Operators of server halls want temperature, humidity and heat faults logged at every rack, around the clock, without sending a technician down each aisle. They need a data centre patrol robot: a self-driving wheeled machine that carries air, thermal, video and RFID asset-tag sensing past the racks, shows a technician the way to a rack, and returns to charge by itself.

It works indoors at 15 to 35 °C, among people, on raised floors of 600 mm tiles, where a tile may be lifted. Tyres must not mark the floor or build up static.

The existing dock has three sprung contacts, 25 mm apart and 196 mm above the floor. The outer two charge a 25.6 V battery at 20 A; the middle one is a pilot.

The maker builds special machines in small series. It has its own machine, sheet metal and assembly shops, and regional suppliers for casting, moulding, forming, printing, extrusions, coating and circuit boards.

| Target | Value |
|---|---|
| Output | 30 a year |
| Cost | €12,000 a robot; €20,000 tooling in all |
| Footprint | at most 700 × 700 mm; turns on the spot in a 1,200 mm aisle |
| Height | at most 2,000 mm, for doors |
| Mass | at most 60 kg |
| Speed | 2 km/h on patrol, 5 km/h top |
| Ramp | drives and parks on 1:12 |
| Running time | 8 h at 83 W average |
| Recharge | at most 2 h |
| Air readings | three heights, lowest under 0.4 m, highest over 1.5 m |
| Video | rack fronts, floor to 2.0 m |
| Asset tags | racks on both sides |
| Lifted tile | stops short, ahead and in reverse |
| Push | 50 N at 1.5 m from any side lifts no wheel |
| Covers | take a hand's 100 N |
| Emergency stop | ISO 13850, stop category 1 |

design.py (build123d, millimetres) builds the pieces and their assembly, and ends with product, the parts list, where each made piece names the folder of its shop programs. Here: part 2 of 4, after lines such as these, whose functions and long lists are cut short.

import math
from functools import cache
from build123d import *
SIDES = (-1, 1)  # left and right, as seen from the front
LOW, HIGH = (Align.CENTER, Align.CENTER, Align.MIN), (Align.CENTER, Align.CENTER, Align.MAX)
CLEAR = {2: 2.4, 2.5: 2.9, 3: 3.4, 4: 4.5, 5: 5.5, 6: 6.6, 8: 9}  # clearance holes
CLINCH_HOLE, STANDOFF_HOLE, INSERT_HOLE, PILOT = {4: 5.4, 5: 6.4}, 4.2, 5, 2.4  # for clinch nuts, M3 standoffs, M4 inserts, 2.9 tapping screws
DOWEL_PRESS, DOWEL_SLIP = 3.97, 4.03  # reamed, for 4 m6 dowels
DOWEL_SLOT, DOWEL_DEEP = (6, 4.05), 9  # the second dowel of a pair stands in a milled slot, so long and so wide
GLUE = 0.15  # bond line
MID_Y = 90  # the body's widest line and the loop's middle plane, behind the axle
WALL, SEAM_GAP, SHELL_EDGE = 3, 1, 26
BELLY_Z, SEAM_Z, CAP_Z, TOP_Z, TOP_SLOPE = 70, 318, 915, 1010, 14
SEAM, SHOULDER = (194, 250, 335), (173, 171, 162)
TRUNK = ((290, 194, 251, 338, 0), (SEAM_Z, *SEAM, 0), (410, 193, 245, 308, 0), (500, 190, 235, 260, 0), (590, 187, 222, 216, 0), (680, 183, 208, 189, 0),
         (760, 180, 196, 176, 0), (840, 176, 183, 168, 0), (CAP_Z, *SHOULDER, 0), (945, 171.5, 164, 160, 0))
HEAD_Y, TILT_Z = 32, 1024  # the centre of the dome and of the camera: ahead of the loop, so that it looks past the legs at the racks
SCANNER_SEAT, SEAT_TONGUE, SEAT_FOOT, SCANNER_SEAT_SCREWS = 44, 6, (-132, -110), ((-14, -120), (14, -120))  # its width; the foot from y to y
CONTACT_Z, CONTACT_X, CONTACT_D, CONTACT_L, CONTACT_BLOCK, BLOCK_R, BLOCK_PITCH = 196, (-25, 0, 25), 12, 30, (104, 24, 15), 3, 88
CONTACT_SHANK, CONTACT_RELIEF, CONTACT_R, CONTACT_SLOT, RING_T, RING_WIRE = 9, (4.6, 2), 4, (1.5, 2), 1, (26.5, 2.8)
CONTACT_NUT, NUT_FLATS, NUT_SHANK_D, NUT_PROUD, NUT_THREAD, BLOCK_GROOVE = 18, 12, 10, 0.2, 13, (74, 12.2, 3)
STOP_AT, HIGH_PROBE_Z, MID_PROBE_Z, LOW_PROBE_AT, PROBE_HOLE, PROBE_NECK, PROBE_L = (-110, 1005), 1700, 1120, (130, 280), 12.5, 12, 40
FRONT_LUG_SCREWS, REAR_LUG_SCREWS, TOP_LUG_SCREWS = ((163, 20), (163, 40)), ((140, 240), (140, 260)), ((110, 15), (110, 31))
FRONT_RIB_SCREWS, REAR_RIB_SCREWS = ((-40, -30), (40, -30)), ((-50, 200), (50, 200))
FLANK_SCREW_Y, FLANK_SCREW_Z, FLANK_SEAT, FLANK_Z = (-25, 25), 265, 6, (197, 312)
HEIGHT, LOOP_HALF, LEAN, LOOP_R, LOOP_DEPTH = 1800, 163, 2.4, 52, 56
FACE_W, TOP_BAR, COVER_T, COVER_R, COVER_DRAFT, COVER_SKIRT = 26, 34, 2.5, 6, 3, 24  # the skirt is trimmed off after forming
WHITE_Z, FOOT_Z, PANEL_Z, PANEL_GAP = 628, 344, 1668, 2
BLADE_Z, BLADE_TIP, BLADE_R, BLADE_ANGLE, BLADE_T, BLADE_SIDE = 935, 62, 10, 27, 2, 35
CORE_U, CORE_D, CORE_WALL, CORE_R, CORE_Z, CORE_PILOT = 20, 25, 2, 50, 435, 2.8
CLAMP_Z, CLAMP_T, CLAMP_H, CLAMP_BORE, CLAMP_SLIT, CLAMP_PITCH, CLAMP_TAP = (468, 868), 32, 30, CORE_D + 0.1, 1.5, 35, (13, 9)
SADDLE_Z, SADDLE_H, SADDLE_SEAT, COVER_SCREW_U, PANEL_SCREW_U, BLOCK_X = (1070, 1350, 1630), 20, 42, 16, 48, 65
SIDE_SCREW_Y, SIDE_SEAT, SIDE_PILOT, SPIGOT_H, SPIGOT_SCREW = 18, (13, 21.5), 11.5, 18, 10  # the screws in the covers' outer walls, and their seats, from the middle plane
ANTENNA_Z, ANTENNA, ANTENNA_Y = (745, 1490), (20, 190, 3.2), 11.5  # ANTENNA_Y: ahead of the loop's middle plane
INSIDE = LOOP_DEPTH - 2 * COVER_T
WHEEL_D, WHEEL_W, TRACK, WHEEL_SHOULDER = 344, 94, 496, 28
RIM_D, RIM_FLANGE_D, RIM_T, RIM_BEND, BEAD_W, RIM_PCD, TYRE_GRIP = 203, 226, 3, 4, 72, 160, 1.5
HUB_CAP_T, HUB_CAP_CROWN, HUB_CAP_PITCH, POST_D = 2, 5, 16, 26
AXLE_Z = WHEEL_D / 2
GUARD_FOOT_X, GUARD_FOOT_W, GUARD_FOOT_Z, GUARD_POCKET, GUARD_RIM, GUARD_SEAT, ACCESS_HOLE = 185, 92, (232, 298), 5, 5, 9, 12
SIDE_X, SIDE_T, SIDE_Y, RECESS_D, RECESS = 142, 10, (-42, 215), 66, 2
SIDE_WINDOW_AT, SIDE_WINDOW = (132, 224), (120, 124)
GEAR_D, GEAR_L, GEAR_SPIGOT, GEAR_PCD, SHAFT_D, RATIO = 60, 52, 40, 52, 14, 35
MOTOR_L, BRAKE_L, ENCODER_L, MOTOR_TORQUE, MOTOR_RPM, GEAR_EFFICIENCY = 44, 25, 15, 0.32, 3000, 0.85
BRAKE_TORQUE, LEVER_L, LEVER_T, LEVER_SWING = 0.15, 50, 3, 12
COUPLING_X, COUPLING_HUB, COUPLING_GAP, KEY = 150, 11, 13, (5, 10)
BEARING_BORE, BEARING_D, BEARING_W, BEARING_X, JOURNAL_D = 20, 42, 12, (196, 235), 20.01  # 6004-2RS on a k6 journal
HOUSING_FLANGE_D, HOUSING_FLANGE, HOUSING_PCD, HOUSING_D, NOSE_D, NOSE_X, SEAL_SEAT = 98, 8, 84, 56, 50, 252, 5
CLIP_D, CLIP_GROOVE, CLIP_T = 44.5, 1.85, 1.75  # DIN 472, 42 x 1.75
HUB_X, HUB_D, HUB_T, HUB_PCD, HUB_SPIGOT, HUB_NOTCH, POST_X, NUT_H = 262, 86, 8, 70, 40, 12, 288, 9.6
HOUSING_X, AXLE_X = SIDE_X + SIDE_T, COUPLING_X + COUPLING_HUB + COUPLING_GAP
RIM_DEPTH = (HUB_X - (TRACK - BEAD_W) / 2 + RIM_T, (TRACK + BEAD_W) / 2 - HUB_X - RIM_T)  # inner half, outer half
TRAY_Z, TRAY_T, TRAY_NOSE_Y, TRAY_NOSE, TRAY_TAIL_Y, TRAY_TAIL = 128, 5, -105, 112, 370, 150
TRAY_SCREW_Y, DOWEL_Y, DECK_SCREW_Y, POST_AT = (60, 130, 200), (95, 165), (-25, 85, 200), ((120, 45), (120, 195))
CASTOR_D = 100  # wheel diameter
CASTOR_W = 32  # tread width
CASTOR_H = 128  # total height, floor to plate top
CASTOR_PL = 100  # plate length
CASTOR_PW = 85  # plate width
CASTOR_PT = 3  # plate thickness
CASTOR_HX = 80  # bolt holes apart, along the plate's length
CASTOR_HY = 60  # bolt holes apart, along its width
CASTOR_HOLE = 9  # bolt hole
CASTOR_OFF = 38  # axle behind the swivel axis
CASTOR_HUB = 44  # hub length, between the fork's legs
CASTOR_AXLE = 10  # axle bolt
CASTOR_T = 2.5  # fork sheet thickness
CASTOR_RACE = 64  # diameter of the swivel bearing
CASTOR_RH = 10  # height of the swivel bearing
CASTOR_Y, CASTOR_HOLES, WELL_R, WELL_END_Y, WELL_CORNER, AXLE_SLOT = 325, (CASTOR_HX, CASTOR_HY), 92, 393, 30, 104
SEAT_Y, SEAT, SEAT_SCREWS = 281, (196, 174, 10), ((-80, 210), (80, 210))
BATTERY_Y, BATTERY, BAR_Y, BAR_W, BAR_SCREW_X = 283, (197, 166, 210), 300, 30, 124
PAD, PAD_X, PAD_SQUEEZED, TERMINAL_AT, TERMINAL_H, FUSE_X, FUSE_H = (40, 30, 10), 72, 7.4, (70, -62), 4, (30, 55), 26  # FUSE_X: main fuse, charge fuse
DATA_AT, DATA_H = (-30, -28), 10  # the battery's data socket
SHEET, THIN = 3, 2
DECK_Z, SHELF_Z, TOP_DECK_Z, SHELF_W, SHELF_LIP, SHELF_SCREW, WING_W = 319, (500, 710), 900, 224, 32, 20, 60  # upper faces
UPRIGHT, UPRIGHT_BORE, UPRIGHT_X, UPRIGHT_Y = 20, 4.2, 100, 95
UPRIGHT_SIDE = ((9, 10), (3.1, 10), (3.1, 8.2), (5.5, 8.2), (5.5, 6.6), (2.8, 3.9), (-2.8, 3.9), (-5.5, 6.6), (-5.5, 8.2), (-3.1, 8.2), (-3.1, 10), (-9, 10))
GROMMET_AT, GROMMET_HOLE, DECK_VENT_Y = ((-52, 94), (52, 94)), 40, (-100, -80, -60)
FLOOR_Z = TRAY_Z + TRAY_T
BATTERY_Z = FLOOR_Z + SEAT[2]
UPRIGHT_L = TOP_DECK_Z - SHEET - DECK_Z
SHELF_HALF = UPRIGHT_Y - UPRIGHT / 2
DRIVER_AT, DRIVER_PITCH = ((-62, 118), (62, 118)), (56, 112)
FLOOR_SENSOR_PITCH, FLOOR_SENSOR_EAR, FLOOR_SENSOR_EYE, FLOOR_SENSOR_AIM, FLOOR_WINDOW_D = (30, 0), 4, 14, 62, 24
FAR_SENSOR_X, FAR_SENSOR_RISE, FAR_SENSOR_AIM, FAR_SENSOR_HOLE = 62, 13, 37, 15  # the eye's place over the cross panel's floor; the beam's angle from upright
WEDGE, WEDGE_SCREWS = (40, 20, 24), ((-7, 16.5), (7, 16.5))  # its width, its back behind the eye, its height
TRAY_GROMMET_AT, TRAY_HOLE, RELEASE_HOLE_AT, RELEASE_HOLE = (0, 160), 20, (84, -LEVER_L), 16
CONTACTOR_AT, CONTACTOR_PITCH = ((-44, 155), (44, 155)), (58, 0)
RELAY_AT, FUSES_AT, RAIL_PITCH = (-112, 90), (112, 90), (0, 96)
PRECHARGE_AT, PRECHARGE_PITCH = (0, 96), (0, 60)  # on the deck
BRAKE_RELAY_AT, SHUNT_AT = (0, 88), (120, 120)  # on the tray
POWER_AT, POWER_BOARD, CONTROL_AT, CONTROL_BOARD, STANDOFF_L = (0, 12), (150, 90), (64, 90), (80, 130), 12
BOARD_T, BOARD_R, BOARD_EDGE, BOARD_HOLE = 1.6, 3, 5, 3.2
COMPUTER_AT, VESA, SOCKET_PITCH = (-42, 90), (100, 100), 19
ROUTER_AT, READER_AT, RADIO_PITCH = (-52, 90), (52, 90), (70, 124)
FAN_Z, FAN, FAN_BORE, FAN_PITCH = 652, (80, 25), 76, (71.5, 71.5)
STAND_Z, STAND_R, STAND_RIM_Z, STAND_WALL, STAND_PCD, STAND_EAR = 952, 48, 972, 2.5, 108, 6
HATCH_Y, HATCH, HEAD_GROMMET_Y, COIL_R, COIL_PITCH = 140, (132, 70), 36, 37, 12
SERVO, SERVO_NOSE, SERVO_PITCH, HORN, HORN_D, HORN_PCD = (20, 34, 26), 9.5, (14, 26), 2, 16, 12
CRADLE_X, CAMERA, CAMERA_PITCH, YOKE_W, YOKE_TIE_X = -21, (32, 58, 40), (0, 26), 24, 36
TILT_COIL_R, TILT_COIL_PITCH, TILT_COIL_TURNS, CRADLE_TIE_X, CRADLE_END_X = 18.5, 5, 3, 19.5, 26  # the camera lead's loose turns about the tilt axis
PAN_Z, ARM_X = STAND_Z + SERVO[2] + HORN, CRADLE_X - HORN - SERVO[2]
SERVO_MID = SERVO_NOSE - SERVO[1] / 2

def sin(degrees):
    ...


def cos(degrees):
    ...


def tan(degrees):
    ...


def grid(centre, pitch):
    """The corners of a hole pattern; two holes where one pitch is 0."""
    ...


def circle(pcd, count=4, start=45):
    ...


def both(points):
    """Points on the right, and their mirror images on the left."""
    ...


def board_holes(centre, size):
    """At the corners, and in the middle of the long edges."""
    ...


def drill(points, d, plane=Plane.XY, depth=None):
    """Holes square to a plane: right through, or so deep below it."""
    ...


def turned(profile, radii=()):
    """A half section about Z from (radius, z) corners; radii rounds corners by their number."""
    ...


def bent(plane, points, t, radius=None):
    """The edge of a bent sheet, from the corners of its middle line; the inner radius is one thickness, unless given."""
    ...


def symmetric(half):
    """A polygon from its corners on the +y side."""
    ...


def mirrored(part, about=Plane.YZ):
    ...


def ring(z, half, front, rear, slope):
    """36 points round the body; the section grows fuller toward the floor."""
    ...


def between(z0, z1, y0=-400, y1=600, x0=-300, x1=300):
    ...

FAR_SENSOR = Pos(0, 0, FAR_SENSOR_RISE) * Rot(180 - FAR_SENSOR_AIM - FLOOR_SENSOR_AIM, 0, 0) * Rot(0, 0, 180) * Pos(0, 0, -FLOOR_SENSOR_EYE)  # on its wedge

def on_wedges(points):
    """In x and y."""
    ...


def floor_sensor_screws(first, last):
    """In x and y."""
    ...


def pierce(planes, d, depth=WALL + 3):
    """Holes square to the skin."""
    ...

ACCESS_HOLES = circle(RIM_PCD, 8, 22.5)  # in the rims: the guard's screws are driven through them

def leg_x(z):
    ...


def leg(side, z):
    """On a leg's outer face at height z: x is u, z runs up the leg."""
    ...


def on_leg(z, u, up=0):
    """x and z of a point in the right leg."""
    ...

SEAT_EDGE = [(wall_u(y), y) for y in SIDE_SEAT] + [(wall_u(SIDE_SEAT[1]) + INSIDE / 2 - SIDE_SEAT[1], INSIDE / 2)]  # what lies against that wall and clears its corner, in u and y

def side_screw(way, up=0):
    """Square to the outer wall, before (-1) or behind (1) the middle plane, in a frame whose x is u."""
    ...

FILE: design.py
@cache
def make_leg_cover_left():
    """The white lower end of a leg, in the leg's frame at WHITE_Z. Its spigot straddles the core and takes the grey covers' screws; its tongue closes the seam behind the wheel."""
    def corner(x, z):
        point = (leg(-1, WHITE_Z).inverse() * Pos(-x, MID_Y, z)).position
        return point.X, point.Z

    def channel(u, half, radius, low, high, mode):
        with BuildSketch(Plane.XY.offset(low), mode=Mode.PRIVATE) as section:
            with Locations((u + 30, 0)):
                RectangleRounded(60, 2 * half, radius)
        extrude(section.sketch, amount=high - low, mode=mode)

    foot, inner = FOOT_Z - WHITE_Z, [corner(row[1] + SEAM_GAP, row[0]) for row in TRUNK[2:5]]
    with BuildPart() as cover:
        channel(0, LOOP_DEPTH / 2, COVER_R, foot, 0, Mode.ADD)
        with BuildSketch():
            symmetric(SEAT_EDGE + [(FACE_W, INSIDE / 2)])
        extrude(amount=SPIGOT_H)
        channel(WALL, INSIDE / 2 + 0.1, 3, foot + WALL, -10, Mode.SUBTRACT)
        with BuildSketch(Plane.XY.offset(-10)):
            with Locations((CORE_U + 10, 0)):
                SlotCenterToCenter(20, CORE_D + 0.4)
        extrude(amount=SPIGOT_H + 10, mode=Mode.SUBTRACT)
        pierce([Plane(side_screw(k, SPIGOT_SCREW)) for k in SIDES], PILOT, FACE_W)
        with BuildSketch(Plane.XZ):
            Polygon((0, foot), (corner(SEAM[0] + 0.5, FOOT_Z)[0], foot), *inner, (FACE_W, 0), (FACE_W - 2, 0), (FACE_W - 2, SPIGOT_H), (0, SPIGOT_H), align=None)
        extrude(amount=LOOP_DEPTH, both=True, mode=Mode.INTERSECT)
        with BuildSketch(Plane.XZ):
            Polygon(*[corner(SEAM[0] + out, z) for out, z in ((1, SEAM_Z + SEAM_GAP), (-2, SEAM_Z + SEAM_GAP), (-2, FOOT_Z + 2), (1, FOOT_Z + 2))], align=None)
        extrude(amount=SHELL_EDGE - SEAM_GAP, both=True)
        drill([(CLAMP_TAP[0], (CLAMP_Z[0] - WHITE_Z) / cos(LEAN) + k * CLAMP_TAP[1]) for k in SIDES], CLEAR[3], Plane.XZ, LOOP_DEPTH)
    return cover.part


def make_leg_cover_right():
    return mirrored(make_leg_cover_left(), Plane.XZ)


BLADE_L = (PANEL_Z - SEAM_GAP - BLADE_Z) / cos(LEAN)
BLADE_NOSE = BLADE_TIP - BLADE_R


def bevel(k, r, back):
    """A point of the blade's front (-1) or rear (1) bevel: r from the nose's centre, so far back from the nose."""
    return BLADE_NOSE + r * sin(BLADE_ANGLE) - back * cos(BLADE_ANGLE), k * (r * cos(BLADE_ANGLE) + back * sin(BLADE_ANGLE))


def make_blade():
    """The dark cover on the inside of a leg."""
    r = BLADE_R - BLADE_T / 2
    with BuildPart() as blade:
        extrude(bent(Plane.XY, [bevel(-1, r, BLADE_SIDE), (BLADE_NOSE + r / sin(BLADE_ANGLE), 0), bevel(1, r, BLADE_SIDE)], BLADE_T, BLADE_R - BLADE_T), amount=BLADE_L, dir=(0, 0, 1))
    return blade.part


def make_cross_panel():
    half, low, inset = (LOOP_DEPTH - COVER_T) / 2, PANEL_Z + COVER_T / 2, FACE_W + PANEL_GAP
    with BuildPart() as panel:
        extrude(bent(Plane.YZ, [(-half, HEIGHT), (-half, low), (half, low), (half, HEIGHT)], COVER_T, 3), amount=LOOP_HALF, both=True)
        with BuildSketch(Plane.XZ) as outline:
            edge = [(leg_x(PANEL_Z + 8) - inset, PANEL_Z - 1), (leg_x(PANEL_Z + 8) - inset, PANEL_Z + 8), (leg_x(HEIGHT - TOP_BAR) - inset, HEIGHT - TOP_BAR - PANEL_GAP)]
            Polygon(*edge, *[(-x, z) for x, z in edge[::-1]], align=None)
            fillet(outline.vertices().group_by(Axis.Y)[-1], LOOP_R - inset)
        extrude(amount=LOOP_DEPTH, both=True, mode=Mode.INTERSECT)
        with BuildSketch(Plane.XY.offset(PANEL_Z)):  # room for the core and the probe's lead
            with Locations(*both([(leg_x(PANEL_Z) - CORE_U, 0)])):
                SlotOverall(72, CORE_D + 3)
        extrude(amount=COVER_T, mode=Mode.SUBTRACT)
        drill(both([(BLOCK_X, HEIGHT - PANEL_SCREW_U)]), CLEAR[3], Plane.XZ, LOOP_DEPTH)
        drill([(0, HIGH_PROBE_Z)], PROBE_HOLE, Plane.XZ, LOOP_DEPTH)
        beam = (0, -(FAR_SENSOR_RISE + COVER_T / 2) * tan(FAR_SENSOR_AIM))  # the far floor sensors look down through the underside
        for points, d in (([beam], FAR_SENSOR_HOLE), (WEDGE_SCREWS, CLEAR[3])):
            drill([(x, y - MID_Y) for x, y in on_wedges(points)], d, Plane.XY.offset(PANEL_Z + COVER_T), COVER_T)
    return panel.part


def make_sensor_wedge():
    """It stands inside the cross panel and aims a far floor sensor, whose eye lies over the origin"""
    face = Plane(FAR_SENSOR)
    with BuildPart() as wedge:
        block(0, WEDGE[1] / 2, 0, WEDGE)
        split(bisect_by=face, keep=Keep.BOTTOM)
        drill(grid((0, 0), FLOOR_SENSOR_PITCH), PILOT, face)
        drill(WEDGE_SCREWS, PILOT, Plane.XY.offset(8.5), 8.5)
    return wedge.part


def core_corners():
    """The core's middle line in x and z, from its left foot to its right."""
    half = [on_leg(CORE_Z, CORE_U), (leg_x(HEIGHT - CORE_U) - CORE_U / cos(LEAN), HEIGHT - CORE_U)]
    return [(-x, z) for x, z in half] + half[::-1]


def saddle_places():
    return [leg(side, z) for side in SIDES for z in SADDLE_Z]


def block_places():
    return [Pos(side * BLOCK_X, MID_Y, HEIGHT) * Rot(0, 90, 0) for side in SIDES]


def antenna_places():
    """Inside the front cover's outer walls, a low and a high one on each side: they face the racks, and have the core behind their ground planes"""
    u = COVER_T * cos(LEAN) + ANTENNA_Y * tan(COVER_DRAFT) + GLUE
    return [leg(side, z) * Plane((u, side * ANTENNA_Y, 0), x_dir=(side * sin(COVER_DRAFT), cos(COVER_DRAFT), 0), z_dir=(cos(COVER_DRAFT), -side * sin(COVER_DRAFT), 0)).location
            for side in SIDES for z in ANTENNA_Z]


def core_screw_places():
    return [place * Pos(SADDLE_SEAT, 0) * Rot(0, 90, 0) for place in saddle_places() + block_places()]


def make_loop_core():
    with BuildPart() as core:
        with BuildLine(Plane.XZ.offset(-MID_Y)) as path:
            FilletPolyline(*core_corners(), radius=CORE_R)
        with BuildSketch(leg(-1, CORE_Z) * Pos(CORE_U, 0)):
            Circle(CORE_D / 2)
            Circle(CORE_D / 2 - CORE_WALL, mode=Mode.SUBTRACT)
        sweep(path=path.line)
        with Locations(*core_screw_places()):
            Cylinder(CORE_PILOT / 2, SADDLE_SEAT - CORE_U, align=HIGH, mode=Mode.SUBTRACT)
    return core.part


def clamp_outline():
    """The core's centre is the origin, and the clamp's foot lies toward +x"""
    with BuildSketch(mode=Mode.PRIVATE) as outline:
        symmetric([(u - CORE_U, y) for u, y in SEAT_EDGE] + [(CLAMP_T / 2 - 3.8, INSIDE / 2), (CLAMP_T / 2, INSIDE / 2 - 3.8)])  # the chamfer clears the cap's notch
    return outline.sketch


def make_tube_clamp():
    """Its screws come through the frame's wing from inside; the one across the slit squeezes the core."""
    foot = Plane.YZ.offset(CLAMP_T / 2)
    with BuildPart() as clamp:
        extrude(clamp_outline(), amount=CLAMP_H / 2, both=True)
        drill([(0, 0)], CLAMP_BORE)
        chamfer(clamp.edges().filter_by(GeomType.CIRCLE), 0.5)
        with Locations((0, -INSIDE / 2)):
            Box(CLAMP_SLIT, INSIDE, CLAMP_H, mode=Mode.SUBTRACT)
        drill(grid((0, 0), (CLAMP_PITCH, 0)), 5, foot)
        drill(grid((0, 0), (CLAMP_PITCH, 0)), CLEAR[5], foot, (CLAMP_T + CLAMP_SLIT) / 2)
        drill(grid((CLAMP_TAP[0] - CORE_U, 0), (0, 2 * CLAMP_TAP[1])), 3, Plane.XZ.offset(8 - INSIDE / 2), 8)
        pierce([Plane(Pos(-CORE_U, 0) * side_screw(-1, k * CLAMP_TAP[1])) for k in SIDES], 3, COVER_T + 8)  # the front cover's screw takes the upper one
    return clamp.part


def saddle(outline, pilots):
    """A block that straddles the core and carries the covers"""
    with BuildPart() as block:
        with BuildSketch():
            symmetric(SEAT_EDGE + outline)
            with Locations((CORE_U - 10, 0)):
                SlotCenterToCenter(20, CORE_D + 0.2, mode=Mode.SUBTRACT)
        extrude(amount=SADDLE_H / 2, both=True)
        drill([(0, 0)], 4, Plane.YZ)
        drill([(0, 0)], 8, Plane.YZ.offset(SADDLE_SEAT + 30), 30)
        for k in SIDES:
            drill([(u, 0) for u in pilots], PILOT, Plane((0, k * INSIDE / 2, 0), x_dir=(1, 0, 0), z_dir=(0, k, 0)), 9)
        pierce([Plane(side_screw(k)) for k in SIDES], PILOT, SIDE_PILOT)
    return block.part


def make_saddle():
    r = BLADE_R - BLADE_T - GLUE
    root, tip = bevel(1, r, BLADE_SIDE + 2), bevel(1, r, (BLADE_NOSE + r * sin(BLADE_ANGLE) - SADDLE_SEAT) / cos(BLADE_ANGLE))
    return saddle([(root[0], INSIDE / 2), root, tip], [COVER_SCREW_U])


def make_panel_block():
    return saddle([(PANEL_SCREW_U + 8, INSIDE / 2)], [COVER_SCREW_U, PANEL_SCREW_U])


# ---------------------------------------------------------------- wheel drives

def axis(side, x):
    """On the wheels' axis, x from the centre plane; z points outward."""
    return Pos(side * x, 0, AXLE_Z) * Rot(0, 90 * side, 0)


def side_plate_outline():
    """In y and z."""
    with BuildSketch(mode=Mode.PRIVATE) as outline:
        with Locations((sum(SIDE_Y) / 2, (FLOOR_Z + DECK_Z - SHEET) / 2)):
            RectangleRounded(SIDE_Y[1] - SIDE_Y[0], DECK_Z - SHEET - FLOOR_Z, 5)
        with Locations(SIDE_WINDOW_AT):
            RectangleRounded(*SIDE_WINDOW, 15, mode=Mode.SUBTRACT)
    return outline.sketch


def dowel_slot(side):
    """In x and y. The front dowel places the side plate and the rear one only aims it, so their distance may scatter."""
    with BuildSketch(mode=Mode.PRIVATE) as slot:
        with Locations((side * (SIDE_X + SIDE_T / 2), DOWEL_Y[1])):
            SlotOverall(*DOWEL_SLOT, rotation=90)
    return slot.sketch


@cache
def make_side_plate_right():
    outer = Plane.YZ.offset(HOUSING_X).shift_origin((HOUSING_X, 0, AXLE_Z))
    with BuildPart() as plate:
        extrude(Plane.YZ.offset(SIDE_X) * side_plate_outline(), amount=SIDE_T, dir=(1, 0, 0))
        drill([(0, 0)], GEAR_SPIGOT, outer)  # H7, for the 60 mm gearbox's spigot
        drill([(0, 0)], RECESS_D, outer, RECESS)
        drill(circle(GEAR_PCD), CLEAR[5], outer)
        drill(circle(HOUSING_PCD), 6, outer)
        drill([(SIDE_X + SIDE_T / 2, y) for y in TRAY_SCREW_Y], 5, Plane.XY.offset(FLOOR_Z + 16), 16)
        drill([(SIDE_X + SIDE_T / 2, DOWEL_Y[0])], DOWEL_SLIP, Plane.XY.offset(FLOOR_Z + DOWEL_DEEP), DOWEL_DEEP)
        extrude(Plane.XY.offset(FLOOR_Z) * dowel_slot(1), amount=DOWEL_DEEP, dir=(0, 0, 1), mode=Mode.SUBTRACT)
        drill([(y, FLANK_SCREW_Z) for y in FLANK_SCREW_Y], 4, Plane.YZ)
        drill([(SIDE_X + SIDE_T / 2, y) for y in DECK_SCREW_Y], 5, Plane.XY.offset(DECK_Z - SHEET), 14)
    return plate.part


def make_side_plate_left():
    return mirrored(make_side_plate_right())


SEAT_Z, NOSE_Z = BEARING_X[0] - HOUSING_X, NOSE_X - HOUSING_X
KEY_HOLE, KEY_HOLE_Z = 5, AXLE_X + COUPLING_HUB / 2 - HOUSING_X
GROOVE_Z = BEARING_X[1] + BEARING_W + 0.1 - HOUSING_X
HOUSING_OUTSIDE = ((NOSE_D / 2 - 0.5, NOSE_Z), (NOSE_D / 2, NOSE_Z - 0.5), (NOSE_D / 2, NOSE_Z - SEAL_SEAT), (HOUSING_D / 2, NOSE_Z - SEAL_SEAT), (HOUSING_D / 2, HOUSING_FLANGE + 4),
                   (HOUSING_D / 2 + 4, HOUSING_FLANGE), (HOUSING_FLANGE_D / 2 - 0.5, HOUSING_FLANGE), (HOUSING_FLANGE_D / 2, HOUSING_FLANGE - 0.5))
HOUSING_SPIGOT = ((RECESS_D / 2 - 0.52, 0.2 - RECESS), (RECESS_D / 2 - 0.02, 0.7 - RECESS), (RECESS_D / 2 - 0.02, 0), (HOUSING_FLANGE_D / 2 - 0.5, 0), (HOUSING_FLANGE_D / 2, 0.5))
HOUSING_ROOM = ((31, 0.2 - RECESS), (31, 4.5), (22, 4.5), (22, SEAT_Z - 3), (18.5, SEAT_Z - 3))
HOUSING_SEAT = ((BEARING_D / 2 + 0.5, NOSE_Z), (BEARING_D / 2, NOSE_Z - 0.5), (BEARING_D / 2, SEAT_Z), (18.5, SEAT_Z))  # 42 H7


def make_bearing_housing():
    with BuildPart() as housing:
        revolve(turned(HOUSING_OUTSIDE + HOUSING_SPIGOT[::-1] + HOUSING_ROOM + HOUSING_SEAT[::-1]), Axis.Z)
        drill([(0, 0)], CLIP_D, Plane.XY.offset(GROOVE_Z + CLIP_GROOVE), CLIP_GROOVE)
        drill(circle(HOUSING_PCD), CLEAR[6])
        drill([(0, KEY_HOLE_Z)], KEY_HOLE, Plane.XZ.offset(HOUSING_D), HOUSING_D)  # for the coupling's set screw
    return housing.part


SHOULDER_Z, HUB_Z, AXLE_L = BEARING_X[1] + BEARING_W - AXLE_X, HUB_X - AXLE_X, POST_X - AXLE_X
THREAD_Z = (COUPLING_HUB, BEARING_X[0] - AXLE_X + 2)
AXLE_END = ((SHAFT_D / 2 - 0.5, 0), (SHAFT_D / 2, 0.5), (SHAFT_D / 2, COUPLING_HUB), (BEARING_BORE / 2 - 0.8, COUPLING_HUB), (BEARING_BORE / 2, COUPLING_HUB + 0.8), (BEARING_BORE / 2, THREAD_Z[1]))
AXLE_JOURNAL = ((JOURNAL_D / 2, THREAD_Z[1] + 1), (JOURNAL_D / 2, SHOULDER_Z))
AXLE_FLANGE = ((13, SHOULDER_Z), (13, HUB_Z - HUB_T), (HUB_D / 2 - 0.5, HUB_Z - HUB_T), (HUB_D / 2, HUB_Z - HUB_T + 0.5))
AXLE_OUTER = ((POST_D / 2 - 0.5, AXLE_L), (POST_D / 2, AXLE_L - 0.5), (POST_D / 2, HUB_Z + 7), (HUB_SPIGOT / 2 - 1.1, HUB_Z + 7), (HUB_SPIGOT / 2 - 0.1, HUB_Z + 6), (HUB_SPIGOT / 2 - 0.1, HUB_Z),
              (HUB_D / 2 - 0.5, HUB_Z), (HUB_D / 2, HUB_Z - 0.5))
KEY_FLOOR, HUB_CAP_SCREWS = SHAFT_D / 2 - 3, grid((0, 0), (HUB_CAP_PITCH, 0))  # keyway to DIN 6885


def keyway(z):
    """For a square-ended key whose middle is at z; it runs out through the shaft's end."""
    with BuildSketch(Plane((0, KEY_FLOOR, z), x_dir=(0, 0, 1), z_dir=(0, 1, 0)), mode=Mode.PRIVATE) as slot:
        SlotCenterToCenter(COUPLING_HUB, KEY[0])
    return slot.sketch


def make_stub_axle():
    with BuildPart() as axle:
        revolve(turned(((0, 0), *AXLE_END, *AXLE_JOURNAL, *AXLE_FLANGE, *AXLE_OUTER[::-1], (0, AXLE_L))), Axis.Z)
        extrude(keyway(COUPLING_HUB / 2), amount=BEARING_BORE, mode=Mode.SUBTRACT)
        drill(circle(HUB_PCD, start=0), 8)
        drill(circle(HOUSING_PCD), HUB_NOTCH)  # the housing's screws and their key pass here
        drill(HUB_CAP_SCREWS, 4, Plane.XY.offset(AXLE_L), 11)
    return axle.part


SPACER_L, SPACER_D, SPACER_BORE = BEARING_X[1] - BEARING_X[0] - BEARING_W, 25, 20.2


def make_bearing_spacer():
    with BuildPart() as spacer:
        Cylinder(SPACER_D / 2, SPACER_L, align=LOW)
        drill([(0, 0)], SPACER_BORE)
    return spacer.part


def rim_half(depth):
    r, middle = (RIM_D - RIM_T) / 2, -RIM_T / 2
    with BuildPart() as rim:
        revolve(bent(Plane.XZ, [(HUB_SPIGOT / 2, middle), (r, middle), (r, depth + middle), (RIM_FLANGE_D / 2, depth + middle)], RIM_T, RIM_BEND), Axis.Z)
        drill(circle(HUB_PCD, start=0), CLEAR[8])
        drill(circle(RIM_PCD), CLEAR[6])
        drill(ACCESS_HOLES, ACCESS_HOLE)
    return rim.part


def make_rim_inner():
    return rim_half(RIM_DEPTH[0])


def make_rim_outer():
    return rim_half(RIM_DEPTH[1])


HUB_CAP_R, HUB_CAP_Z = RIM_FLANGE_D / 2 - 1, (TRACK + BEAD_W) / 2 + RIM_T - POST_X


def hub_cap_form(grow, r):
    """What lies under the hub cap's inner (grow 0) or outer face; z = 0 is the axle's end."""
    low, high = HUB_CAP_Z + grow, HUB_CAP_CROWN + grow
    profile = ((0, grow), (18 - grow / 6, grow), (33 - grow / 6, high), (62 + grow / 12, high), (HUB_CAP_R - 12 + grow / 12, low), (r, low), (r, -15), (0, -15))
    with BuildPart() as form:
        revolve(turned(profile, {1: 20 - grow, 2: 20 + grow, 3: 200 + grow, 4: 30 - grow}), Axis.Z)
    return form.part


def make_hub_cap():
    with BuildPart() as cap:
        add(hub_cap_form(HUB_CAP_T, HUB_CAP_R))
        add(hub_cap_form(0, HUB_CAP_R + 5), mode=Mode.SUBTRACT)
        drill(HUB_CAP_SCREWS, CLEAR[4])
    return cap.part


def make_tyre():
    """At its free size: the rim stretches its bore, and the rim's halves squeeze its beads."""
    bead = BEAD_W / 2 + TYRE_GRIP
    half = [(RIM_D / 2 - TYRE_GRIP, bead), (RIM_FLANGE_D / 2 + 2, bead), (RIM_FLANGE_D / 2 + 18, WHEEL_W / 2), (WHEEL_D / 2, WHEEL_W / 2)]
    with BuildPart() as tyre:
        revolve(turned(half + [(r, -z) for r, z in half[::-1]], {0: 4, 7: 4, 2: 25, 5: 25, 3: WHEEL_SHOULDER, 4: WHEEL_SHOULDER}), Axis.Z)
    return tyre.part


def stack(*steps):
    """Coaxial cylinders (diameter, from z, to z); a negative diameter is a bore."""
    for d, z0, z1 in steps:
        with Locations((0, 0, z0)):
            Cylinder(abs(d) / 2, z1 - z0, align=LOW, mode=Mode.ADD if d > 0 else Mode.SUBTRACT)


def block(x, y, z, size, mode=Mode.ADD):
    """A box that stands on x, y, z."""
    with Locations((x, y, z)):
        Box(*size, align=LOW, mode=mode)


def round_part(*steps):
    with BuildPart() as part:
        stack(*steps)
    return part.part


MOTOR_Z = -GEAR_L - MOTOR_L  # the gearmotor's parts share one origin, the gearbox's face
BRAKE_Z, LEVER_Z = MOTOR_Z - BRAKE_L, MOTOR_Z - 8.5


def make_gearbox_case():
    with BuildPart() as case:
        stack((GEAR_D, -GEAR_L, 0), (GEAR_SPIGOT - 0.03, 0, 3), (-44, -GEAR_L + 4, -14), (-SHAFT_D - 0.1, -GEAR_L, 3))
        drill(circle(GEAR_PCD), 5, depth=11)
    return case.part


def make_gearbox_output():
    end = COUPLING_X + COUPLING_HUB - SIDE_X
    with BuildPart() as output:
        stack((SHAFT_D, -15, end), (42, -40, -14.1), (-10.4, -40, -30.8))
        extrude(keyway(end - COUPLING_HUB / 2), amount=KEY[0], mode=Mode.SUBTRACT)
    return output.part


def make_motor_stator():
    with BuildPart() as stator:
        stack((GEAR_D - 2, MOTOR_Z, -GEAR_L), (GEAR_D, MOTOR_Z, MOTOR_Z + 6), (-33, MOTOR_Z + 7, -GEAR_L - 7), (-6.1, MOTOR_Z, -GEAR_L))
        block(0, GEAR_D / 2 + 2, MOTOR_Z + 8, (18, 12, 16))  # keyed socket for phases and Hall sensors
    return stator.part


def make_motor_rotor():
    return round_part((6, BRAKE_Z - ENCODER_L + 3, -31), (32, MOTOR_Z + 7.1, -GEAR_L - 7.1), (10, -GEAR_L + 5, -31))


def make_brake_body():
    with BuildPart() as brake:
        stack((46, BRAKE_Z, MOTOR_Z), (-35, MOTOR_Z - 4.4, MOTOR_Z), (-11, BRAKE_Z, MOTOR_Z))
        block(0, 25, BRAKE_Z + 4, (8, 8, 8))
        for side in SIDES:
            drill([(0, 0)], LEVER_T - 0.9, Plane((side * 24, 0, LEVER_Z), z_dir=(side, 0, 0)), 4.2)
    return brake.part


def make_brake_lever():
    """The brake's hand release: a stirrup that draws the armature off the disc."""
    with BuildPart() as lever:
        with BuildSketch(Plane.XY.offset(LEVER_Z - LEVER_T / 2)):
            Circle(28)
            Rectangle(10, LEVER_L + 5, align=(Align.CENTER, Align.MAX))
            Circle(24.5, mode=Mode.SUBTRACT)
            with Locations((0, 3)):
                Rectangle(60, 30, align=(Align.CENTER, Align.MIN), mode=Mode.SUBTRACT)
            with Locations((0, -LEVER_L)):
                Circle(1, mode=Mode.SUBTRACT)
        extrude(amount=LEVER_T)
        with Locations(*[Pos(side * 23, 0, LEVER_Z) * Rot(0, 90, 0) for side in SIDES]):
            Cylinder(LEVER_T / 2 - 0.5, 6)
    return lever.part


def make_brake_disc():
    return round_part((33, MOTOR_Z - 4.2, MOTOR_Z - 0.2), (10.5, MOTOR_Z - 8, MOTOR_Z - 1), (-6, BRAKE_Z, MOTOR_Z))


def make_encoder_housing():
    with BuildPart() as encoder:
        stack((32, BRAKE_Z - ENCODER_L, BRAKE_Z), (-27, BRAKE_Z - ENCODER_L + 2, BRAKE_Z))
        block(0, 19, BRAKE_Z - ENCODER_L + 3, (14, 10, 8))
    return encoder.part


def make_encoder_disc():
    return round_part((25, BRAKE_Z - 7, BRAKE_Z - 6), (10, BRAKE_Z - 11, BRAKE_Z - 6), (-6, BRAKE_Z - ENCODER_L, BRAKE_Z))


def sectors(starts):
    with BuildSketch(mode=Mode.PRIVATE) as jaws:
        for a in starts:
            Polygon((0, 0), (20 * cos(a), 20 * sin(a)), (20 * cos(a + 45), 20 * sin(a + 45)), align=None)
        Circle(15, mode=Mode.INTERSECT)
        Circle(8, mode=Mode.SUBTRACT)
    return jaws.sketch


def make_coupling_hub():
    with BuildPart() as hub:
        stack((30, 0, COUPLING_HUB), (-SHAFT_D, 0, COUPLING_HUB))
        block(0, KEY_FLOOR, 0, (KEY[0], 2 * KEY[0] + 0.6, COUPLING_HUB), Mode.SUBTRACT)
        extrude(Pos(0, 0, COUPLING_HUB) * sectors((22.5, 202.5)), amount=COUPLING_GAP - 1.5, dir=(0, 0, 1))
        drill([(0, COUPLING_HUB / 2)], 4, Plane.XZ.offset(15), 15)
    return hub.part


def make_coupling_spider():
    with BuildPart() as spider:
        extrude(sectors((-22.5, 67.5, 157.5, 247.5)), amount=COUPLING_GAP, dir=(0, 0, 1))
        stack((16, 0, COUPLING_GAP), (-8, 0, COUPLING_GAP))
    return spider.part


def make_key():
    with BuildPart() as key:
        block(0, KEY_FLOOR + KEY[0] / 2, -KEY[1] / 2, (KEY[0], KEY[0], KEY[1]))
    return key.part


def make_bearing_inner():
    return round_part((27, 0, BEARING_W), (-BEARING_BORE, 0, BEARING_W))


def make_bearing_outer():
    with BuildPart() as outer:
        stack((BEARING_D, 0, BEARING_W), (-27.1, 0, BEARING_W), (-35, 0, 0.3), (-35, BEARING_W - 0.3, BEARING_W))
    return outer.part


def make_lock_nut():
    with BuildPart() as nut:
        stack((27, 0, NUT_H), (32, 3, NUT_H - 1), (-BEARING_BORE, 0, NUT_H))  # the collar at z = 0 holds the nylon ring
        with PolarLocations(16, 4):
            Box(4, 4, 2 * NUT_H, mode=Mode.SUBTRACT)
    return nut.part


def make_circlip():
    with BuildPart() as clip:
        stack((CLIP_D, 0, CLIP_T), (-37, 0, CLIP_T))
        block(0, 20, 0, (9, 10, CLIP_T), Mode.SUBTRACT)
    return clip.part


def make_v_ring():
    r, lip = 0.97 * NOSE_D / 2, HUB_X - HUB_T - NOSE_X + SEAL_SEAT + 0.3  # it is stretched onto its seat, and its lip presses on the hub
    with BuildPart() as seal:
        revolve(turned(((r, 0), (r + 5, 0), (r + 5, 4), (r + 1.5, 5), (r + 5, lip - 1), (r + 4.5, lip), (r + 3.5, lip), (r, 5.5))), Axis.Z)
    return seal.part


# ---------------------------------------------------------------- chassis and frame

def tray_unit_screws():
    return [p for at in DRIVER_AT for p in grid(at, DRIVER_PITCH)] + grid(BRAKE_RELAY_AT, RAIL_PITCH) + grid(SHUNT_AT, RAIL_PITCH)


def make_tray():
    middle, edge = TRAY_Z + TRAY_T / 2, HOUSING_X - 0.5
    with BuildPart() as tray:
        with BuildSketch(Plane.XY.offset(TRAY_Z)) as plan:
            half = [(TRAY_NOSE / 2, TRAY_NOSE_Y + 20), (edge - 18, SIDE_Y[0] - 5), (edge, SIDE_Y[0] + 22), (edge, 38), (edge + 6, 50), (edge + 6, SIDE_Y[1]), (TRAY_TAIL / 2, TRAY_TAIL_Y)]
            Polygon(*half, *[(-x, y) for x, y in half[::-1]], align=None)
            fillet(plan.vertices().filter_by_position(Axis.Y, SIDE_Y[0] - 10, TRAY_TAIL_Y + 1), 10)
        extrude(amount=TRAY_T)
        nose = TRAY_NOSE_Y + TRAY_T / 2
        extrude(bent(Plane.YZ, [(nose, CONTACT_Z + 20), (nose, middle), (SIDE_Y[0], middle)], TRAY_T, 5), amount=TRAY_NOSE / 2, both=True)
        with BuildSketch(Plane.XZ):
            with Locations((0, CONTACT_Z)):
                SlotCenterToCenter(CONTACT_X[2] - CONTACT_X[0], CONTACT_D + 6)
        extrude(amount=200, mode=Mode.SUBTRACT)
        drill(grid((0, CONTACT_Z), (BLOCK_PITCH, 0)), 4, Plane.XZ)
        drill(both([(SIDE_X + SIDE_T / 2, y) for y in TRAY_SCREW_Y]) + list(SEAT_SCREWS), CLEAR[5])
        drill(both([(SIDE_X + SIDE_T / 2, y) for y in DOWEL_Y]), DOWEL_PRESS)
        drill(grid((0, CASTOR_Y), CASTOR_HOLES), CLEAR[8])
        drill(both(POST_AT), 5)
        drill(tray_unit_screws(), 4)
        drill(floor_sensor_screws(3, 4), 3)
        drill([TRAY_GROMMET_AT], TRAY_HOLE)  # the rear floor sensors' lead
    return tray.part


def make_battery_seat():
    """It stiffens the tail and takes the castor's screws."""
    with BuildPart() as seat:
        with BuildSketch():
            RectangleRounded(*SEAT[:2], 10)
            with Locations((0, -35)):
                RectangleRounded(120, 64, 15, mode=Mode.SUBTRACT)
        extrude(amount=SEAT[2])
        drill(grid((0, CASTOR_Y - SEAT_Y), CASTOR_HOLES), 8)  # the castor's plate: 80 x 60
        drill([(x, y - SEAT_Y) for x, y in SEAT_SCREWS], 5)
    return seat.part

def make_contact_block():
    """The groove holds the contact nuts by their flats."""
    with BuildPart() as part:
        Box(*CONTACT_BLOCK, align=LOW)
        fillet(part.edges().filter_by(Axis.Z), BLOCK_R)
        with BuildSketch():
            SlotOverall(*BLOCK_GROOVE[:2])
        extrude(amount=BLOCK_GROOVE[2], mode=Mode.SUBTRACT)
        drill([(x, 0) for x in CONTACT_X], NUT_SHANK_D + 0.2)
        drill(grid((0, 0), (BLOCK_PITCH, 0)), CLEAR[4])
    return part.part


NUT_END = CONTACT_BLOCK[2] + NUT_PROUD
NUT_SHANK = ((NUT_SHANK_D / 2 - 0.3, NUT_END), (NUT_SHANK_D / 2, NUT_END - 0.3), (NUT_SHANK_D / 2, BLOCK_GROOVE[2]))


def make_contact_nut():
    """It reaches through the block and stands proud of it: the cable's lug is screwed straight onto the brass, and no pressure passes through the laminate."""
    with BuildPart() as nut:
        hexagon(NUT_FLATS, -CONTACT_NUT, BLOCK_GROOVE[2])
        revolve(turned(((0, NUT_END), *NUT_SHANK, (0, BLOCK_GROOVE[2]))), Axis.Z)
        for z in (NUT_END, NUT_THREAD - CONTACT_NUT):
            drill([(0, 0)], 6, Plane.XY.offset(z), NUT_THREAD)
    return nut.part


CONTACT_STEM = ((2.3, -CONTACT_SHANK), (3, 0.7 - CONTACT_SHANK), (3, -CONTACT_RELIEF[1]))


def make_contact():
    """It screws into its nut from outside, so that a worn one is changed there; the dock's contacts are the sprung ones."""
    relief = ((CONTACT_RELIEF[0] / 2, -CONTACT_RELIEF[1]), (CONTACT_RELIEF[0] / 2, 0))
    with BuildPart() as contact:
        revolve(turned(((0, -CONTACT_SHANK), *CONTACT_STEM, *relief, (CONTACT_D / 2, 0), (CONTACT_D / 2, CONTACT_L), (0, CONTACT_L)), {7: CONTACT_R}), Axis.Z)
        block(0, 0, CONTACT_L - CONTACT_SLOT[1], (2 * CONTACT_D, *CONTACT_SLOT), Mode.SUBTRACT)
    return contact.part


def upright_places():
    return grid((0, MID_Y), (2 * UPRIGHT_X, 2 * UPRIGHT_Y))


def make_deck():
    with BuildPart() as deck:
        with BuildSketch(Plane.XY.offset(DECK_Z - SHEET)):
            with BuildLine():
                edge = [(p.X, p.Y) for p in ring(SEAM_Z, *(size - WALL - 1.5 for size in SEAM), 0)]
                for k in range(0, 36, 2):
                    ThreePointArc(edge[k - 1], edge[k], edge[k + 1])
            make_face()
            with Locations((0, BATTERY_Y)):
                RectangleRounded(BATTERY[0] + 3, BATTERY[1] + 3, 10, mode=Mode.SUBTRACT)
            with Locations(*[(0, y) for y in DECK_VENT_Y]):
                SlotOverall(140, 10, mode=Mode.SUBTRACT)
        extrude(amount=SHEET)
        drill(both([(SIDE_X + SIDE_T / 2, y) for y in DECK_SCREW_Y]) + upright_places(), CLEAR[5])
        drill(GROMMET_AT, GROMMET_HOLE)
        drill([RELEASE_HOLE_AT], RELEASE_HOLE)
        drill(floor_sensor_screws(1, 2), CLEAR[3])
        drill(board_holes(POWER_AT, POWER_BOARD), STANDOFF_HOLE)
        drill(deck_nuts(), CLINCH_HOLE[4])
    return deck.part


def deck_unit_screws():
    return [p for at in CONTACTOR_AT for p in grid(at, CONTACTOR_PITCH)] + grid(RELAY_AT, RAIL_PITCH) + grid(FUSES_AT, RAIL_PITCH) + grid(PRECHARGE_AT, PRECHARGE_PITCH)


def deck_nuts():
    return both(FRONT_LUG_SCREWS + REAR_LUG_SCREWS + ((BAR_SCREW_X, BAR_Y),)) + deck_unit_screws() + list(SCANNER_SEAT_SCREWS)


def hat(half, height, foot, t):
    """A hat section in x and z that stands on z = 0; half and height are inside sizes."""
    side = [(half + t / 2, height + t / 2), (half + t / 2, t / 2), (foot, t / 2)]
    return bent(Plane.XZ, [(-x, z) for x, z in side[::-1]] + side, t)


def make_battery_bar():
    with BuildPart() as bar:
        extrude(hat(BATTERY[0] / 2 + 3, BATTERY_Z + BATTERY[2] + PAD_SQUEEZED - DECK_Z, BAR_SCREW_X + 9, SHEET), amount=BAR_W / 2, both=True)
        drill(both([(BAR_SCREW_X, 0)]), CLEAR[4])
    return bar.part


def upright_outline():
    """The 20 x 20 slot profile."""
    return [(x * round(cos(a)) - y * round(sin(a)), x * round(sin(a)) + y * round(cos(a))) for a in (0, 90, 180, 270) for x, y in UPRIGHT_SIDE]


def make_upright():
    with BuildPart() as upright:
        with BuildSketch():
            Polygon(*upright_outline(), align=None)
            Circle(UPRIGHT_BORE / 2, mode=Mode.SUBTRACT)
        extrude(amount=UPRIGHT_L)
        for z in (16, UPRIGHT_L):
            drill([(0, 0)], 5, Plane.XY.offset(z), 16)
        drill([(0, z - SHELF_SCREW - DECK_Z) for z in SHELF_Z], CLEAR[5], Plane.XZ)
    return upright.part


TAB_U = CORE_U + CLAMP_T / 2


def wings(top, clamp_z):
    """Two wings of a shelf, whose ends are bent to lie along the legs and take the loop's clamps."""
    middle = top - SHEET / 2
    side = [(leg_x(middle) - (TAB_U + SHEET / 2) / cos(LEAN), middle), on_leg(clamp_z, TAB_U + SHEET / 2, math.copysign(CLAMP_H / 2, clamp_z - top))]
    with BuildPart() as part:
        extrude(bent(Plane.XZ.offset(-MID_Y), [(-x, z) for x, z in side[::-1]] + side, SHEET), amount=WING_W / 2, both=True)
        with Locations(*[p for s in SIDES for p in clamp_screw_places(s, clamp_z)]):
            Cylinder(CLEAR[5] / 2, 2 * SHEET + 2, mode=Mode.SUBTRACT)
    return part.part


def make_slot_nut():
    """It lies in an upright's slot; z = 0 is the upright's face."""
    half = ((2.9, -0.8), (2.9, -1.8), (5.3, -1.8), (5.3, -3.3), (3.3, -5.3))
    with BuildPart() as nut:
        with BuildSketch(Plane.XZ):
            Polygon(*half, *[(-x, z) for x, z in half[::-1]], align=None)
        extrude(amount=6, both=True)
        drill([(0, 0)], 5)
    return nut.part


def clamp_screw_places(side, z):
    return [leg(side, z) * Pos(TAB_U + SHEET, k * CLAMP_PITCH / 2) * Rot(0, 90, 0) for k in SIDES]


def shelf(top, rear_lip):
    """A channel between the uprights."""
    half, middle = SHELF_HALF - SHEET / 2, top - SHEET / 2
    with BuildPart() as part:
        extrude(bent(Plane.YZ, [(MID_Y - half, top - SHELF_LIP), (MID_Y - half, middle), (MID_Y + half, middle), (MID_Y + half, top - rear_lip)], SHEET), amount=SHELF_W / 2, both=True)
        drill(both([(UPRIGHT_X, top - SHELF_SCREW)]), CLINCH_HOLE[5], Plane.XZ)
    return part.part


def make_lower_shelf():
    with BuildPart() as part:
        add(shelf(SHELF_Z[0], SHELF_LIP))
        add(wings(SHELF_Z[0], CLAMP_Z[0]))
        drill(grid(COMPUTER_AT, VESA), CLEAR[4])  # VESA 100
        drill(board_holes(CONTROL_AT, CONTROL_BOARD), STANDOFF_HOLE)
    return part.part


RADIO_SCREWS = grid(ROUTER_AT, RADIO_PITCH) + grid(READER_AT, RADIO_PITCH)


def make_upper_shelf():
    rear = Plane.XZ.offset(-MID_Y)
    with BuildPart() as part:
        add(shelf(SHELF_Z[1], SHELF_Z[1] - FAN_Z + FAN[0] / 2 + 6))
        drill([(0, FAN_Z)], FAN_BORE, rear, 100)
        drill(grid((0, FAN_Z), FAN_PITCH), CLINCH_HOLE[4], rear, 100)
        drill(RADIO_SCREWS, CLINCH_HOLE[4], Plane.XY.offset(SHELF_Z[1]), SHEET)
    return part.part


HEAD_GROMMET_AT, STAND_EARS = (0, HEAD_Y + HEAD_GROMMET_Y), grid((0, 0), (STAND_PCD * cos(30), STAND_PCD * sin(30)))
TOP_SCREWS, STAND_SCREWS = [*REAR_RIB_SCREWS, *FRONT_RIB_SCREWS, *both(TOP_LUG_SCREWS)], [(x, HEAD_Y + y) for x, y in STAND_EARS]


def make_top_deck():
    with BuildPart() as deck:
        with BuildSketch(Plane.XY.offset(TOP_DECK_Z - SHEET)):
            with Locations((0, MID_Y - 4)):
                RectangleRounded(244, 248, 30)
            with Locations((0, HATCH_Y)):  # a hand reaches the stop button's contacts here
                RectangleRounded(*HATCH, 6, mode=Mode.SUBTRACT)
        extrude(amount=SHEET)
        add(wings(TOP_DECK_Z, CLAMP_Z[1]) - between(0, HEIGHT, x0=-UPRIGHT_X, x1=UPRIGHT_X))
        drill(upright_places(), CLEAR[5])
        drill([HEAD_GROMMET_AT], GROMMET_HOLE)
        drill(TOP_SCREWS + STAND_SCREWS, CLINCH_HOLE[4])
    return deck.part


def make_castor_plate():
    with BuildPart() as plate:
        with Locations((0, 0, -CASTOR_PT / 2)):
            Box(CASTOR_PL, CASTOR_PW, CASTOR_PT)
        fillet(plate.edges().filter_by(Axis.Z), 2.5 * CASTOR_PT)
        with GridLocations(CASTOR_HX, CASTOR_HY, 2, 2):
            Hole(CASTOR_HOLE / 2)
        with Locations((0, 0, -CASTOR_PT)):  # upper ball race
            Cone(0.36 * CASTOR_RACE, 0.46 * CASTOR_RACE, 0.45 * CASTOR_RH, rotation=(180, 0, 0), align=(Align.CENTER, Align.CENTER, Align.MIN))
        floor = CASTOR_PT + CASTOR_RH + CASTOR_T
        with Locations((0, 0, -floor / 2 - 0.2)):  # king pin, riveted under the fork
            Cylinder(CASTOR_AXLE / 2 + 1, floor + 0.4 - CASTOR_PT)
        with Locations((0, 0, -floor - 0.2)):
            Cone(0.8 * CASTOR_AXLE + 1, 0.6 * CASTOR_AXLE, 0.3 * CASTOR_AXLE, rotation=(180, 0, 0), align=(Align.CENTER, Align.CENTER, Align.MIN))
        Cylinder(0.8 * CASTOR_AXLE, CASTOR_PT, mode=Mode.SUBTRACT)  # the pin's head lies sunk in the plate
    return plate.part


def make_castor_fork():
    top, axle = -CASTOR_PT - CASTOR_RH, CASTOR_D / 2 - CASTOR_H
    with BuildPart() as fork:
        with BuildSketch(Plane.YZ):  # bent sheet: a crown and two legs
            with Locations((0, top - CASTOR_H)):
                RectangleRounded(CASTOR_HUB + 2 * CASTOR_T, 2 * CASTOR_H, 2.5 * CASTOR_T)
                RectangleRounded(CASTOR_HUB, 2 * CASTOR_H - 2 * CASTOR_T, 1.5 * CASTOR_T, mode=Mode.SUBTRACT)
        extrude(amount=2 * CASTOR_D, both=True)
        with BuildSketch(Plane.XZ):  # outline from the side
            with Locations((-CASTOR_OFF, axle)):
                Circle(1.3 * CASTOR_AXLE)
            with Locations((0, top - CASTOR_RH / 2)):
                Rectangle(CASTOR_RACE, CASTOR_RH)
            make_hull()
        extrude(amount=CASTOR_D, both=True, mode=Mode.INTERSECT)
        with Locations((0, 0, top)):  # lower ball race
            Cone(CASTOR_RACE / 2, 0.46 * CASTOR_RACE, 0.5 * CASTOR_RH, align=(Align.CENTER, Align.CENTER, Align.MIN))
        with Locations((0, 0, top)):
            Cylinder(CASTOR_AXLE / 2 + 1.1, 3 * CASTOR_RH, mode=Mode.SUBTRACT)
        with Locations(Location((-CASTOR_OFF, 0, axle), (90, 0, 0))):
            Cylinder(CASTOR_AXLE / 2, CASTOR_HUB + 2 * CASTOR_T + 1.6 * CASTOR_AXLE)
        for side in (-1, 1):  # bolt head and nut
            with BuildSketch(Plane((-CASTOR_OFF, side * (CASTOR_HUB / 2 + CASTOR_T), axle), (1, 0, 0), (0, side, 0))):
                RegularPolygon(0.8 * CASTOR_AXLE, 6, major_radius=False)
            extrude(amount=0.65 * CASTOR_AXLE)
    return fork.part


def make_castor_wheel():
    with BuildPart() as wheel:
        with Locations(Location((-CASTOR_OFF, 0, CASTOR_D / 2 - CASTOR_H), (90, 0, 0))):
            Cylinder(CASTOR_D / 2, CASTOR_W)
        fillet(wheel.edges().filter_by(GeomType.CIRCLE), 0.16 * CASTOR_W)
        for side in (-1, 1):
            with Locations(Location((-CASTOR_OFF, side * CASTOR_W / 2, CASTOR_D / 2 - CASTOR_H), (90, 0, 0))):
                Cylinder(0.38 * CASTOR_D, 0.06 * CASTOR_W, mode=Mode.SUBTRACT)  # the rim lies in from the tread
                Cylinder(0.33 * CASTOR_D, 0.6 * CASTOR_W, mode=Mode.SUBTRACT)
        with Locations(Location((-CASTOR_OFF, 0, CASTOR_D / 2 - CASTOR_H), (90, 0, 0))):
            Cylinder(0.9 * CASTOR_AXLE + 2, CASTOR_HUB - 0.4)
            Cylinder(CASTOR_AXLE / 2 + 0.1, 2 * CASTOR_HUB, mode=Mode.SUBTRACT)
    return wheel.part


# ---------------------------------------------------------------- camera head

def make_head_stand():
    """A cup for the leads' loose turns, with the pan servo's pedestal in its middle; z = 0 lies on the top deck."""
    top, rim = STAND_Z - TOP_DECK_Z, STAND_RIM_Z - TOP_DECK_Z
    with BuildPart() as stand:
        with BuildSketch():
            for x, y in STAND_EARS:
                SlotCenterPoint((0, 0), (x, y), 2 * STAND_EAR)
        extrude(amount=STAND_EAR)
        stack((2 * STAND_R, 0, rim), (2 * (STAND_WALL - STAND_R), SHEET, rim))
        block(0, -STAND_R, rim / 2, (12, 4 * STAND_WALL, rim), Mode.SUBTRACT)  # the turns are seen through this slot as they are laid
        with Locations((0, HEAD_GROMMET_Y)):  # over the deck's grommet
            Cone(GROMMET_HOLE / 2 + 5, 0, GROMMET_HOLE / 2 + 5, align=LOW, mode=Mode.SUBTRACT)
        for grow, height, mode in ((SHEET, top, Mode.ADD), (0.5, top - THIN, Mode.SUBTRACT)):
            with BuildSketch():
                with Locations((0, SERVO_MID)):
                    RectangleRounded(SERVO[0] + 2 * grow, SERVO[1] + 2 * grow, 2 + grow)
            extrude(amount=height, mode=mode)
        drill(STAND_EARS, CLEAR[4])
        drill(grid((0, SERVO_MID), SERVO_PITCH), CLEAR[2.5])
    return stand.part


def make_pan_yoke():
    """z = 0 lies on the pan servo's horn; the camera's lead is tied into the notch."""
    x, tilt = ARM_X - THIN / 2, TILT_Z - PAN_Z
    with BuildPart() as yoke:
        extrude(bent(Plane.XZ, [(x, tilt + SERVO_NOSE), (x, THIN / 2), (YOKE_TIE_X + 6, THIN / 2)], THIN), amount=YOKE_W / 2, both=True)
        with BuildSketch():
            with Locations((YOKE_TIE_X + 5, 0)):
                SlotCenterToCenter(10, 5)
        extrude(amount=THIN, mode=Mode.SUBTRACT)
        drill(circle(HORN_PCD), CLEAR[2])
        drill(grid((0, tilt + SERVO_MID), SERVO_PITCH), CLEAR[2.5], Plane.YZ)
    return yoke.part


def make_tilt_cradle():
    """The origin is where the pan and tilt axes cross; the camera's lead is tied down through the slot."""
    x, z = CRADLE_X + THIN / 2, -(CAMERA[2] + THIN) / 2
    with BuildPart() as cradle:
        extrude(bent(Plane.XZ, [(x, SERVO_NOSE), (x, z), (CRADLE_END_X, z)], THIN), amount=19, both=True)
        with BuildSketch():
            with Locations((CRADLE_TIE_X, 0)):
                SlotOverall(7, 2.5, rotation=90)
        extrude(amount=-CAMERA[2], mode=Mode.SUBTRACT)
        drill(circle(HORN_PCD), CLEAR[2], Plane.YZ)
        drill(grid((0, 0), CAMERA_PITCH), CLEAR[2.5])
    return cradle.part


def make_servo_case():
    with BuildPart() as case:
        block(0, SERVO_MID, 0, SERVO)
        fillet(case.edges().filter_by(Axis.Z), 2)
        stack((-HORN_D - 0.2, SERVO[2] - 4, SERVO[2]))
        drill(grid((0, SERVO_MID), SERVO_PITCH), 2.5, Plane.XY.offset(5), 5)
    return case.part


def make_servo_horn():
    with BuildPart() as horn:
        stack((HORN_D, SERVO[2] - 3.9, SERVO[2] + HORN))
        drill(circle(HORN_PCD), 2, Plane.XY.offset(SERVO[2] + HORN), 4.5)
    return horn.part


def make_zoom_camera():
    with BuildPart() as camera:
        block(0, 4, -CAMERA[2] / 2, (CAMERA[0], CAMERA[1] - 8, CAMERA[2]))
        with Locations(Rot(90, 0, 0)):
            stack((28, 0, CAMERA[1] / 2), (-22, CAMERA[1] / 2 - 2, CAMERA[1] / 2))
        block(CAMERA[0] / 2 + 4, TILT_COIL_R, 0, (8.5, 7, 12))  # its angled plug takes the lead from below, in line with the loose turns
        drill(grid((0, 0), CAMERA_PITCH), 2.5, Plane.XY.offset(5 - CAMERA[2] / 2), 5)
    return camera.part


# ---------------------------------------------------------------- electrics

def bare_board(size):
    with BuildPart() as board:
        with BuildSketch():
            RectangleRounded(*size, BOARD_R)
        extrude(amount=BOARD_T)
        drill(board_holes((0, 0), size), BOARD_HOLE)
    return board.part


def make_power_board():
    return bare_board(POWER_BOARD)


def make_control_board():
    return bare_board(CONTROL_BOARD)


def enclosure(size, pitch, blocks=(), d=4, ear=3):
    """A unit in its case, on a foot with screw holes; blocks are its sockets, fins and fuses."""
    with BuildPart() as unit:
        block(0, 0, 0, size)
        block(0, 0, 0, (max(size[0], pitch[0] + 3 * d), max(size[1], pitch[1] + 3 * d), ear))
        for x, y, z, extra in blocks:
            block(x, y, z, extra)
        drill(grid((0, 0), pitch), CLEAR[d])
    return unit.part


def make_motor_driver():
    sockets = [(x, y, 22, (14, 10, 8)) for x in (-22, 0, 22) for y in (-42, 42)] + [(0, -54, 6, (14, 8, 10))]  # the last is for safe torque off
    return enclosure((72, 100, 22), DRIVER_PITCH, sockets + [(x, 0, 22, (2, 60, 6)) for x in range(-30, 31, 10)])


def make_contactor():
    """Two studs, the coil's plug in front, and the mirror contact's behind."""
    return enclosure((44, 40, 50), CONTACTOR_PITCH, [(x, 0, 50, (8, 8, 10)) for x in (-12, 12)] + [(0, y, 30, (14, 6, 10)) for y in (-22, 22)])


def make_safety_relay():
    return enclosure((36, 82, 70), RAIL_PITCH, [(0, y, 70, (30, 10, 8)) for y in (-32, -16, 16, 32)])


def make_brake_relay():
    """The relay stands on its socket, between two rows of terminals."""
    return enclosure((40, 82, 26), RAIL_PITCH, [(0, 0, 26, (13, 50, 24))] + [(0, y, 26, (38, 12, 4)) for y in (-34, 34)])


def make_precharge_resistor():
    return enclosure((16, 44, 16), PRECHARGE_PITCH, [(0, y, 16, (6, 6, 4)) for y in (-17, 17)])


def make_shunt_regulator():
    return enclosure((36, 82, 28), RAIL_PITCH, [(0, 34, 28, (20, 10, 8))] + [(x, -8, 28, (2, 60, 8)) for x in range(-16, 17, 8)])


def make_fuse_block():
    return enclosure((36, 82, 24), RAIL_PITCH, [(-4, y, 24, (19, 5, 12)) for y in range(-24, 25, 12)] + [(0, y, 24, (24, 8, 10)) for y in (-36, 36)])


def make_router():
    return enclosure((92, 110, 28), RADIO_PITCH, [(x, -57, 10, (16, 6, 13)) for x in (-18, 0, 18)] + [(x, 40, 28, (9, 9, 110)) for x in (-30, 30)])


def make_rfid_reader():
    return enclosure((92, 110, 24), RADIO_PITCH, [(x, 40, 24, (8, 8, 9)) for x in (-30, -10, 10, 30)] + [(0, -57, 8, (16, 6, 13))])


def make_floor_sensor():
    with BuildPart() as sensor:
        add(enclosure((20, 18, 22), FLOOR_SENSOR_PITCH, d=3, ear=FLOOR_SENSOR_EAR))
        with Locations(Pos(0, 0, FLOOR_SENSOR_EYE) * Rot(-FLOOR_SENSOR_AIM, 0, 0)):
            Cylinder(5, 14, align=LOW)
    return sensor.part


def make_computer():
    with BuildPart() as computer:
        block(0, 0, 0, (118, 124, 40))
        with Locations((0, 0, 40)), GridLocations(9, 0, 13, 1):
            Box(2.5, 124, 12, align=LOW)
        with Locations((0, 0, 16)), GridLocations(SOCKET_PITCH, 126, 5, 2):
            Box(15, 4, 12, align=LOW)
        drill(grid((0, 0), VESA), 4, Plane.XY.offset(7), 7)
    return computer.part


def make_battery():
    with BuildPart() as battery:
        with BuildSketch():
            RectangleRounded(*BATTERY[:2], 10)
        extrude(amount=BATTERY[2])
        with Locations(*[(x, y, BATTERY[2]) for x, y in both([TERMINAL_AT])]):
            stack((18, 0, TERMINAL_H), (-6, TERMINAL_H - 12, TERMINAL_H))
        with Locations((*DATA_AT, BATTERY[2])):
            stack((15, 0, DATA_H))
    return battery.part


def make_terminal_fuse():
    """Two cube fuses on insulated studs, whose foot is screwed to the battery's plus."""
    with BuildPart() as fuse:
        block(-FUSE_X[1] / 2, 0, 0, (FUSE_X[1] + 20, 20, RING_T))
        for x in FUSE_X:
            block(-x, 0, 0, (20, 22, 14))
            with Locations((-x, 0)):
                stack((16, 14, FUSE_H))
        drill([(0, 0)], 6.4)
    return fuse.part


def make_ring_terminal():
    """The wire leaves along +y."""
    with BuildPart() as ring:
        stack((12, 0, RING_T))
        block(0, 7, 0, (4.8, 14, RING_T))
        with Locations(Pos(0, 0, RING_WIRE[1]) * Rot(-90, 0, 0)):
            stack((6.7, 13, RING_WIRE[0]))
        drill([(0, 0)], 6.4)
    return ring.part


def make_pad():
    """At its free thickness; the bar squeezes it by a quarter."""
    with BuildPart() as pad:
        Box(*PAD, align=LOW)
    return pad.part
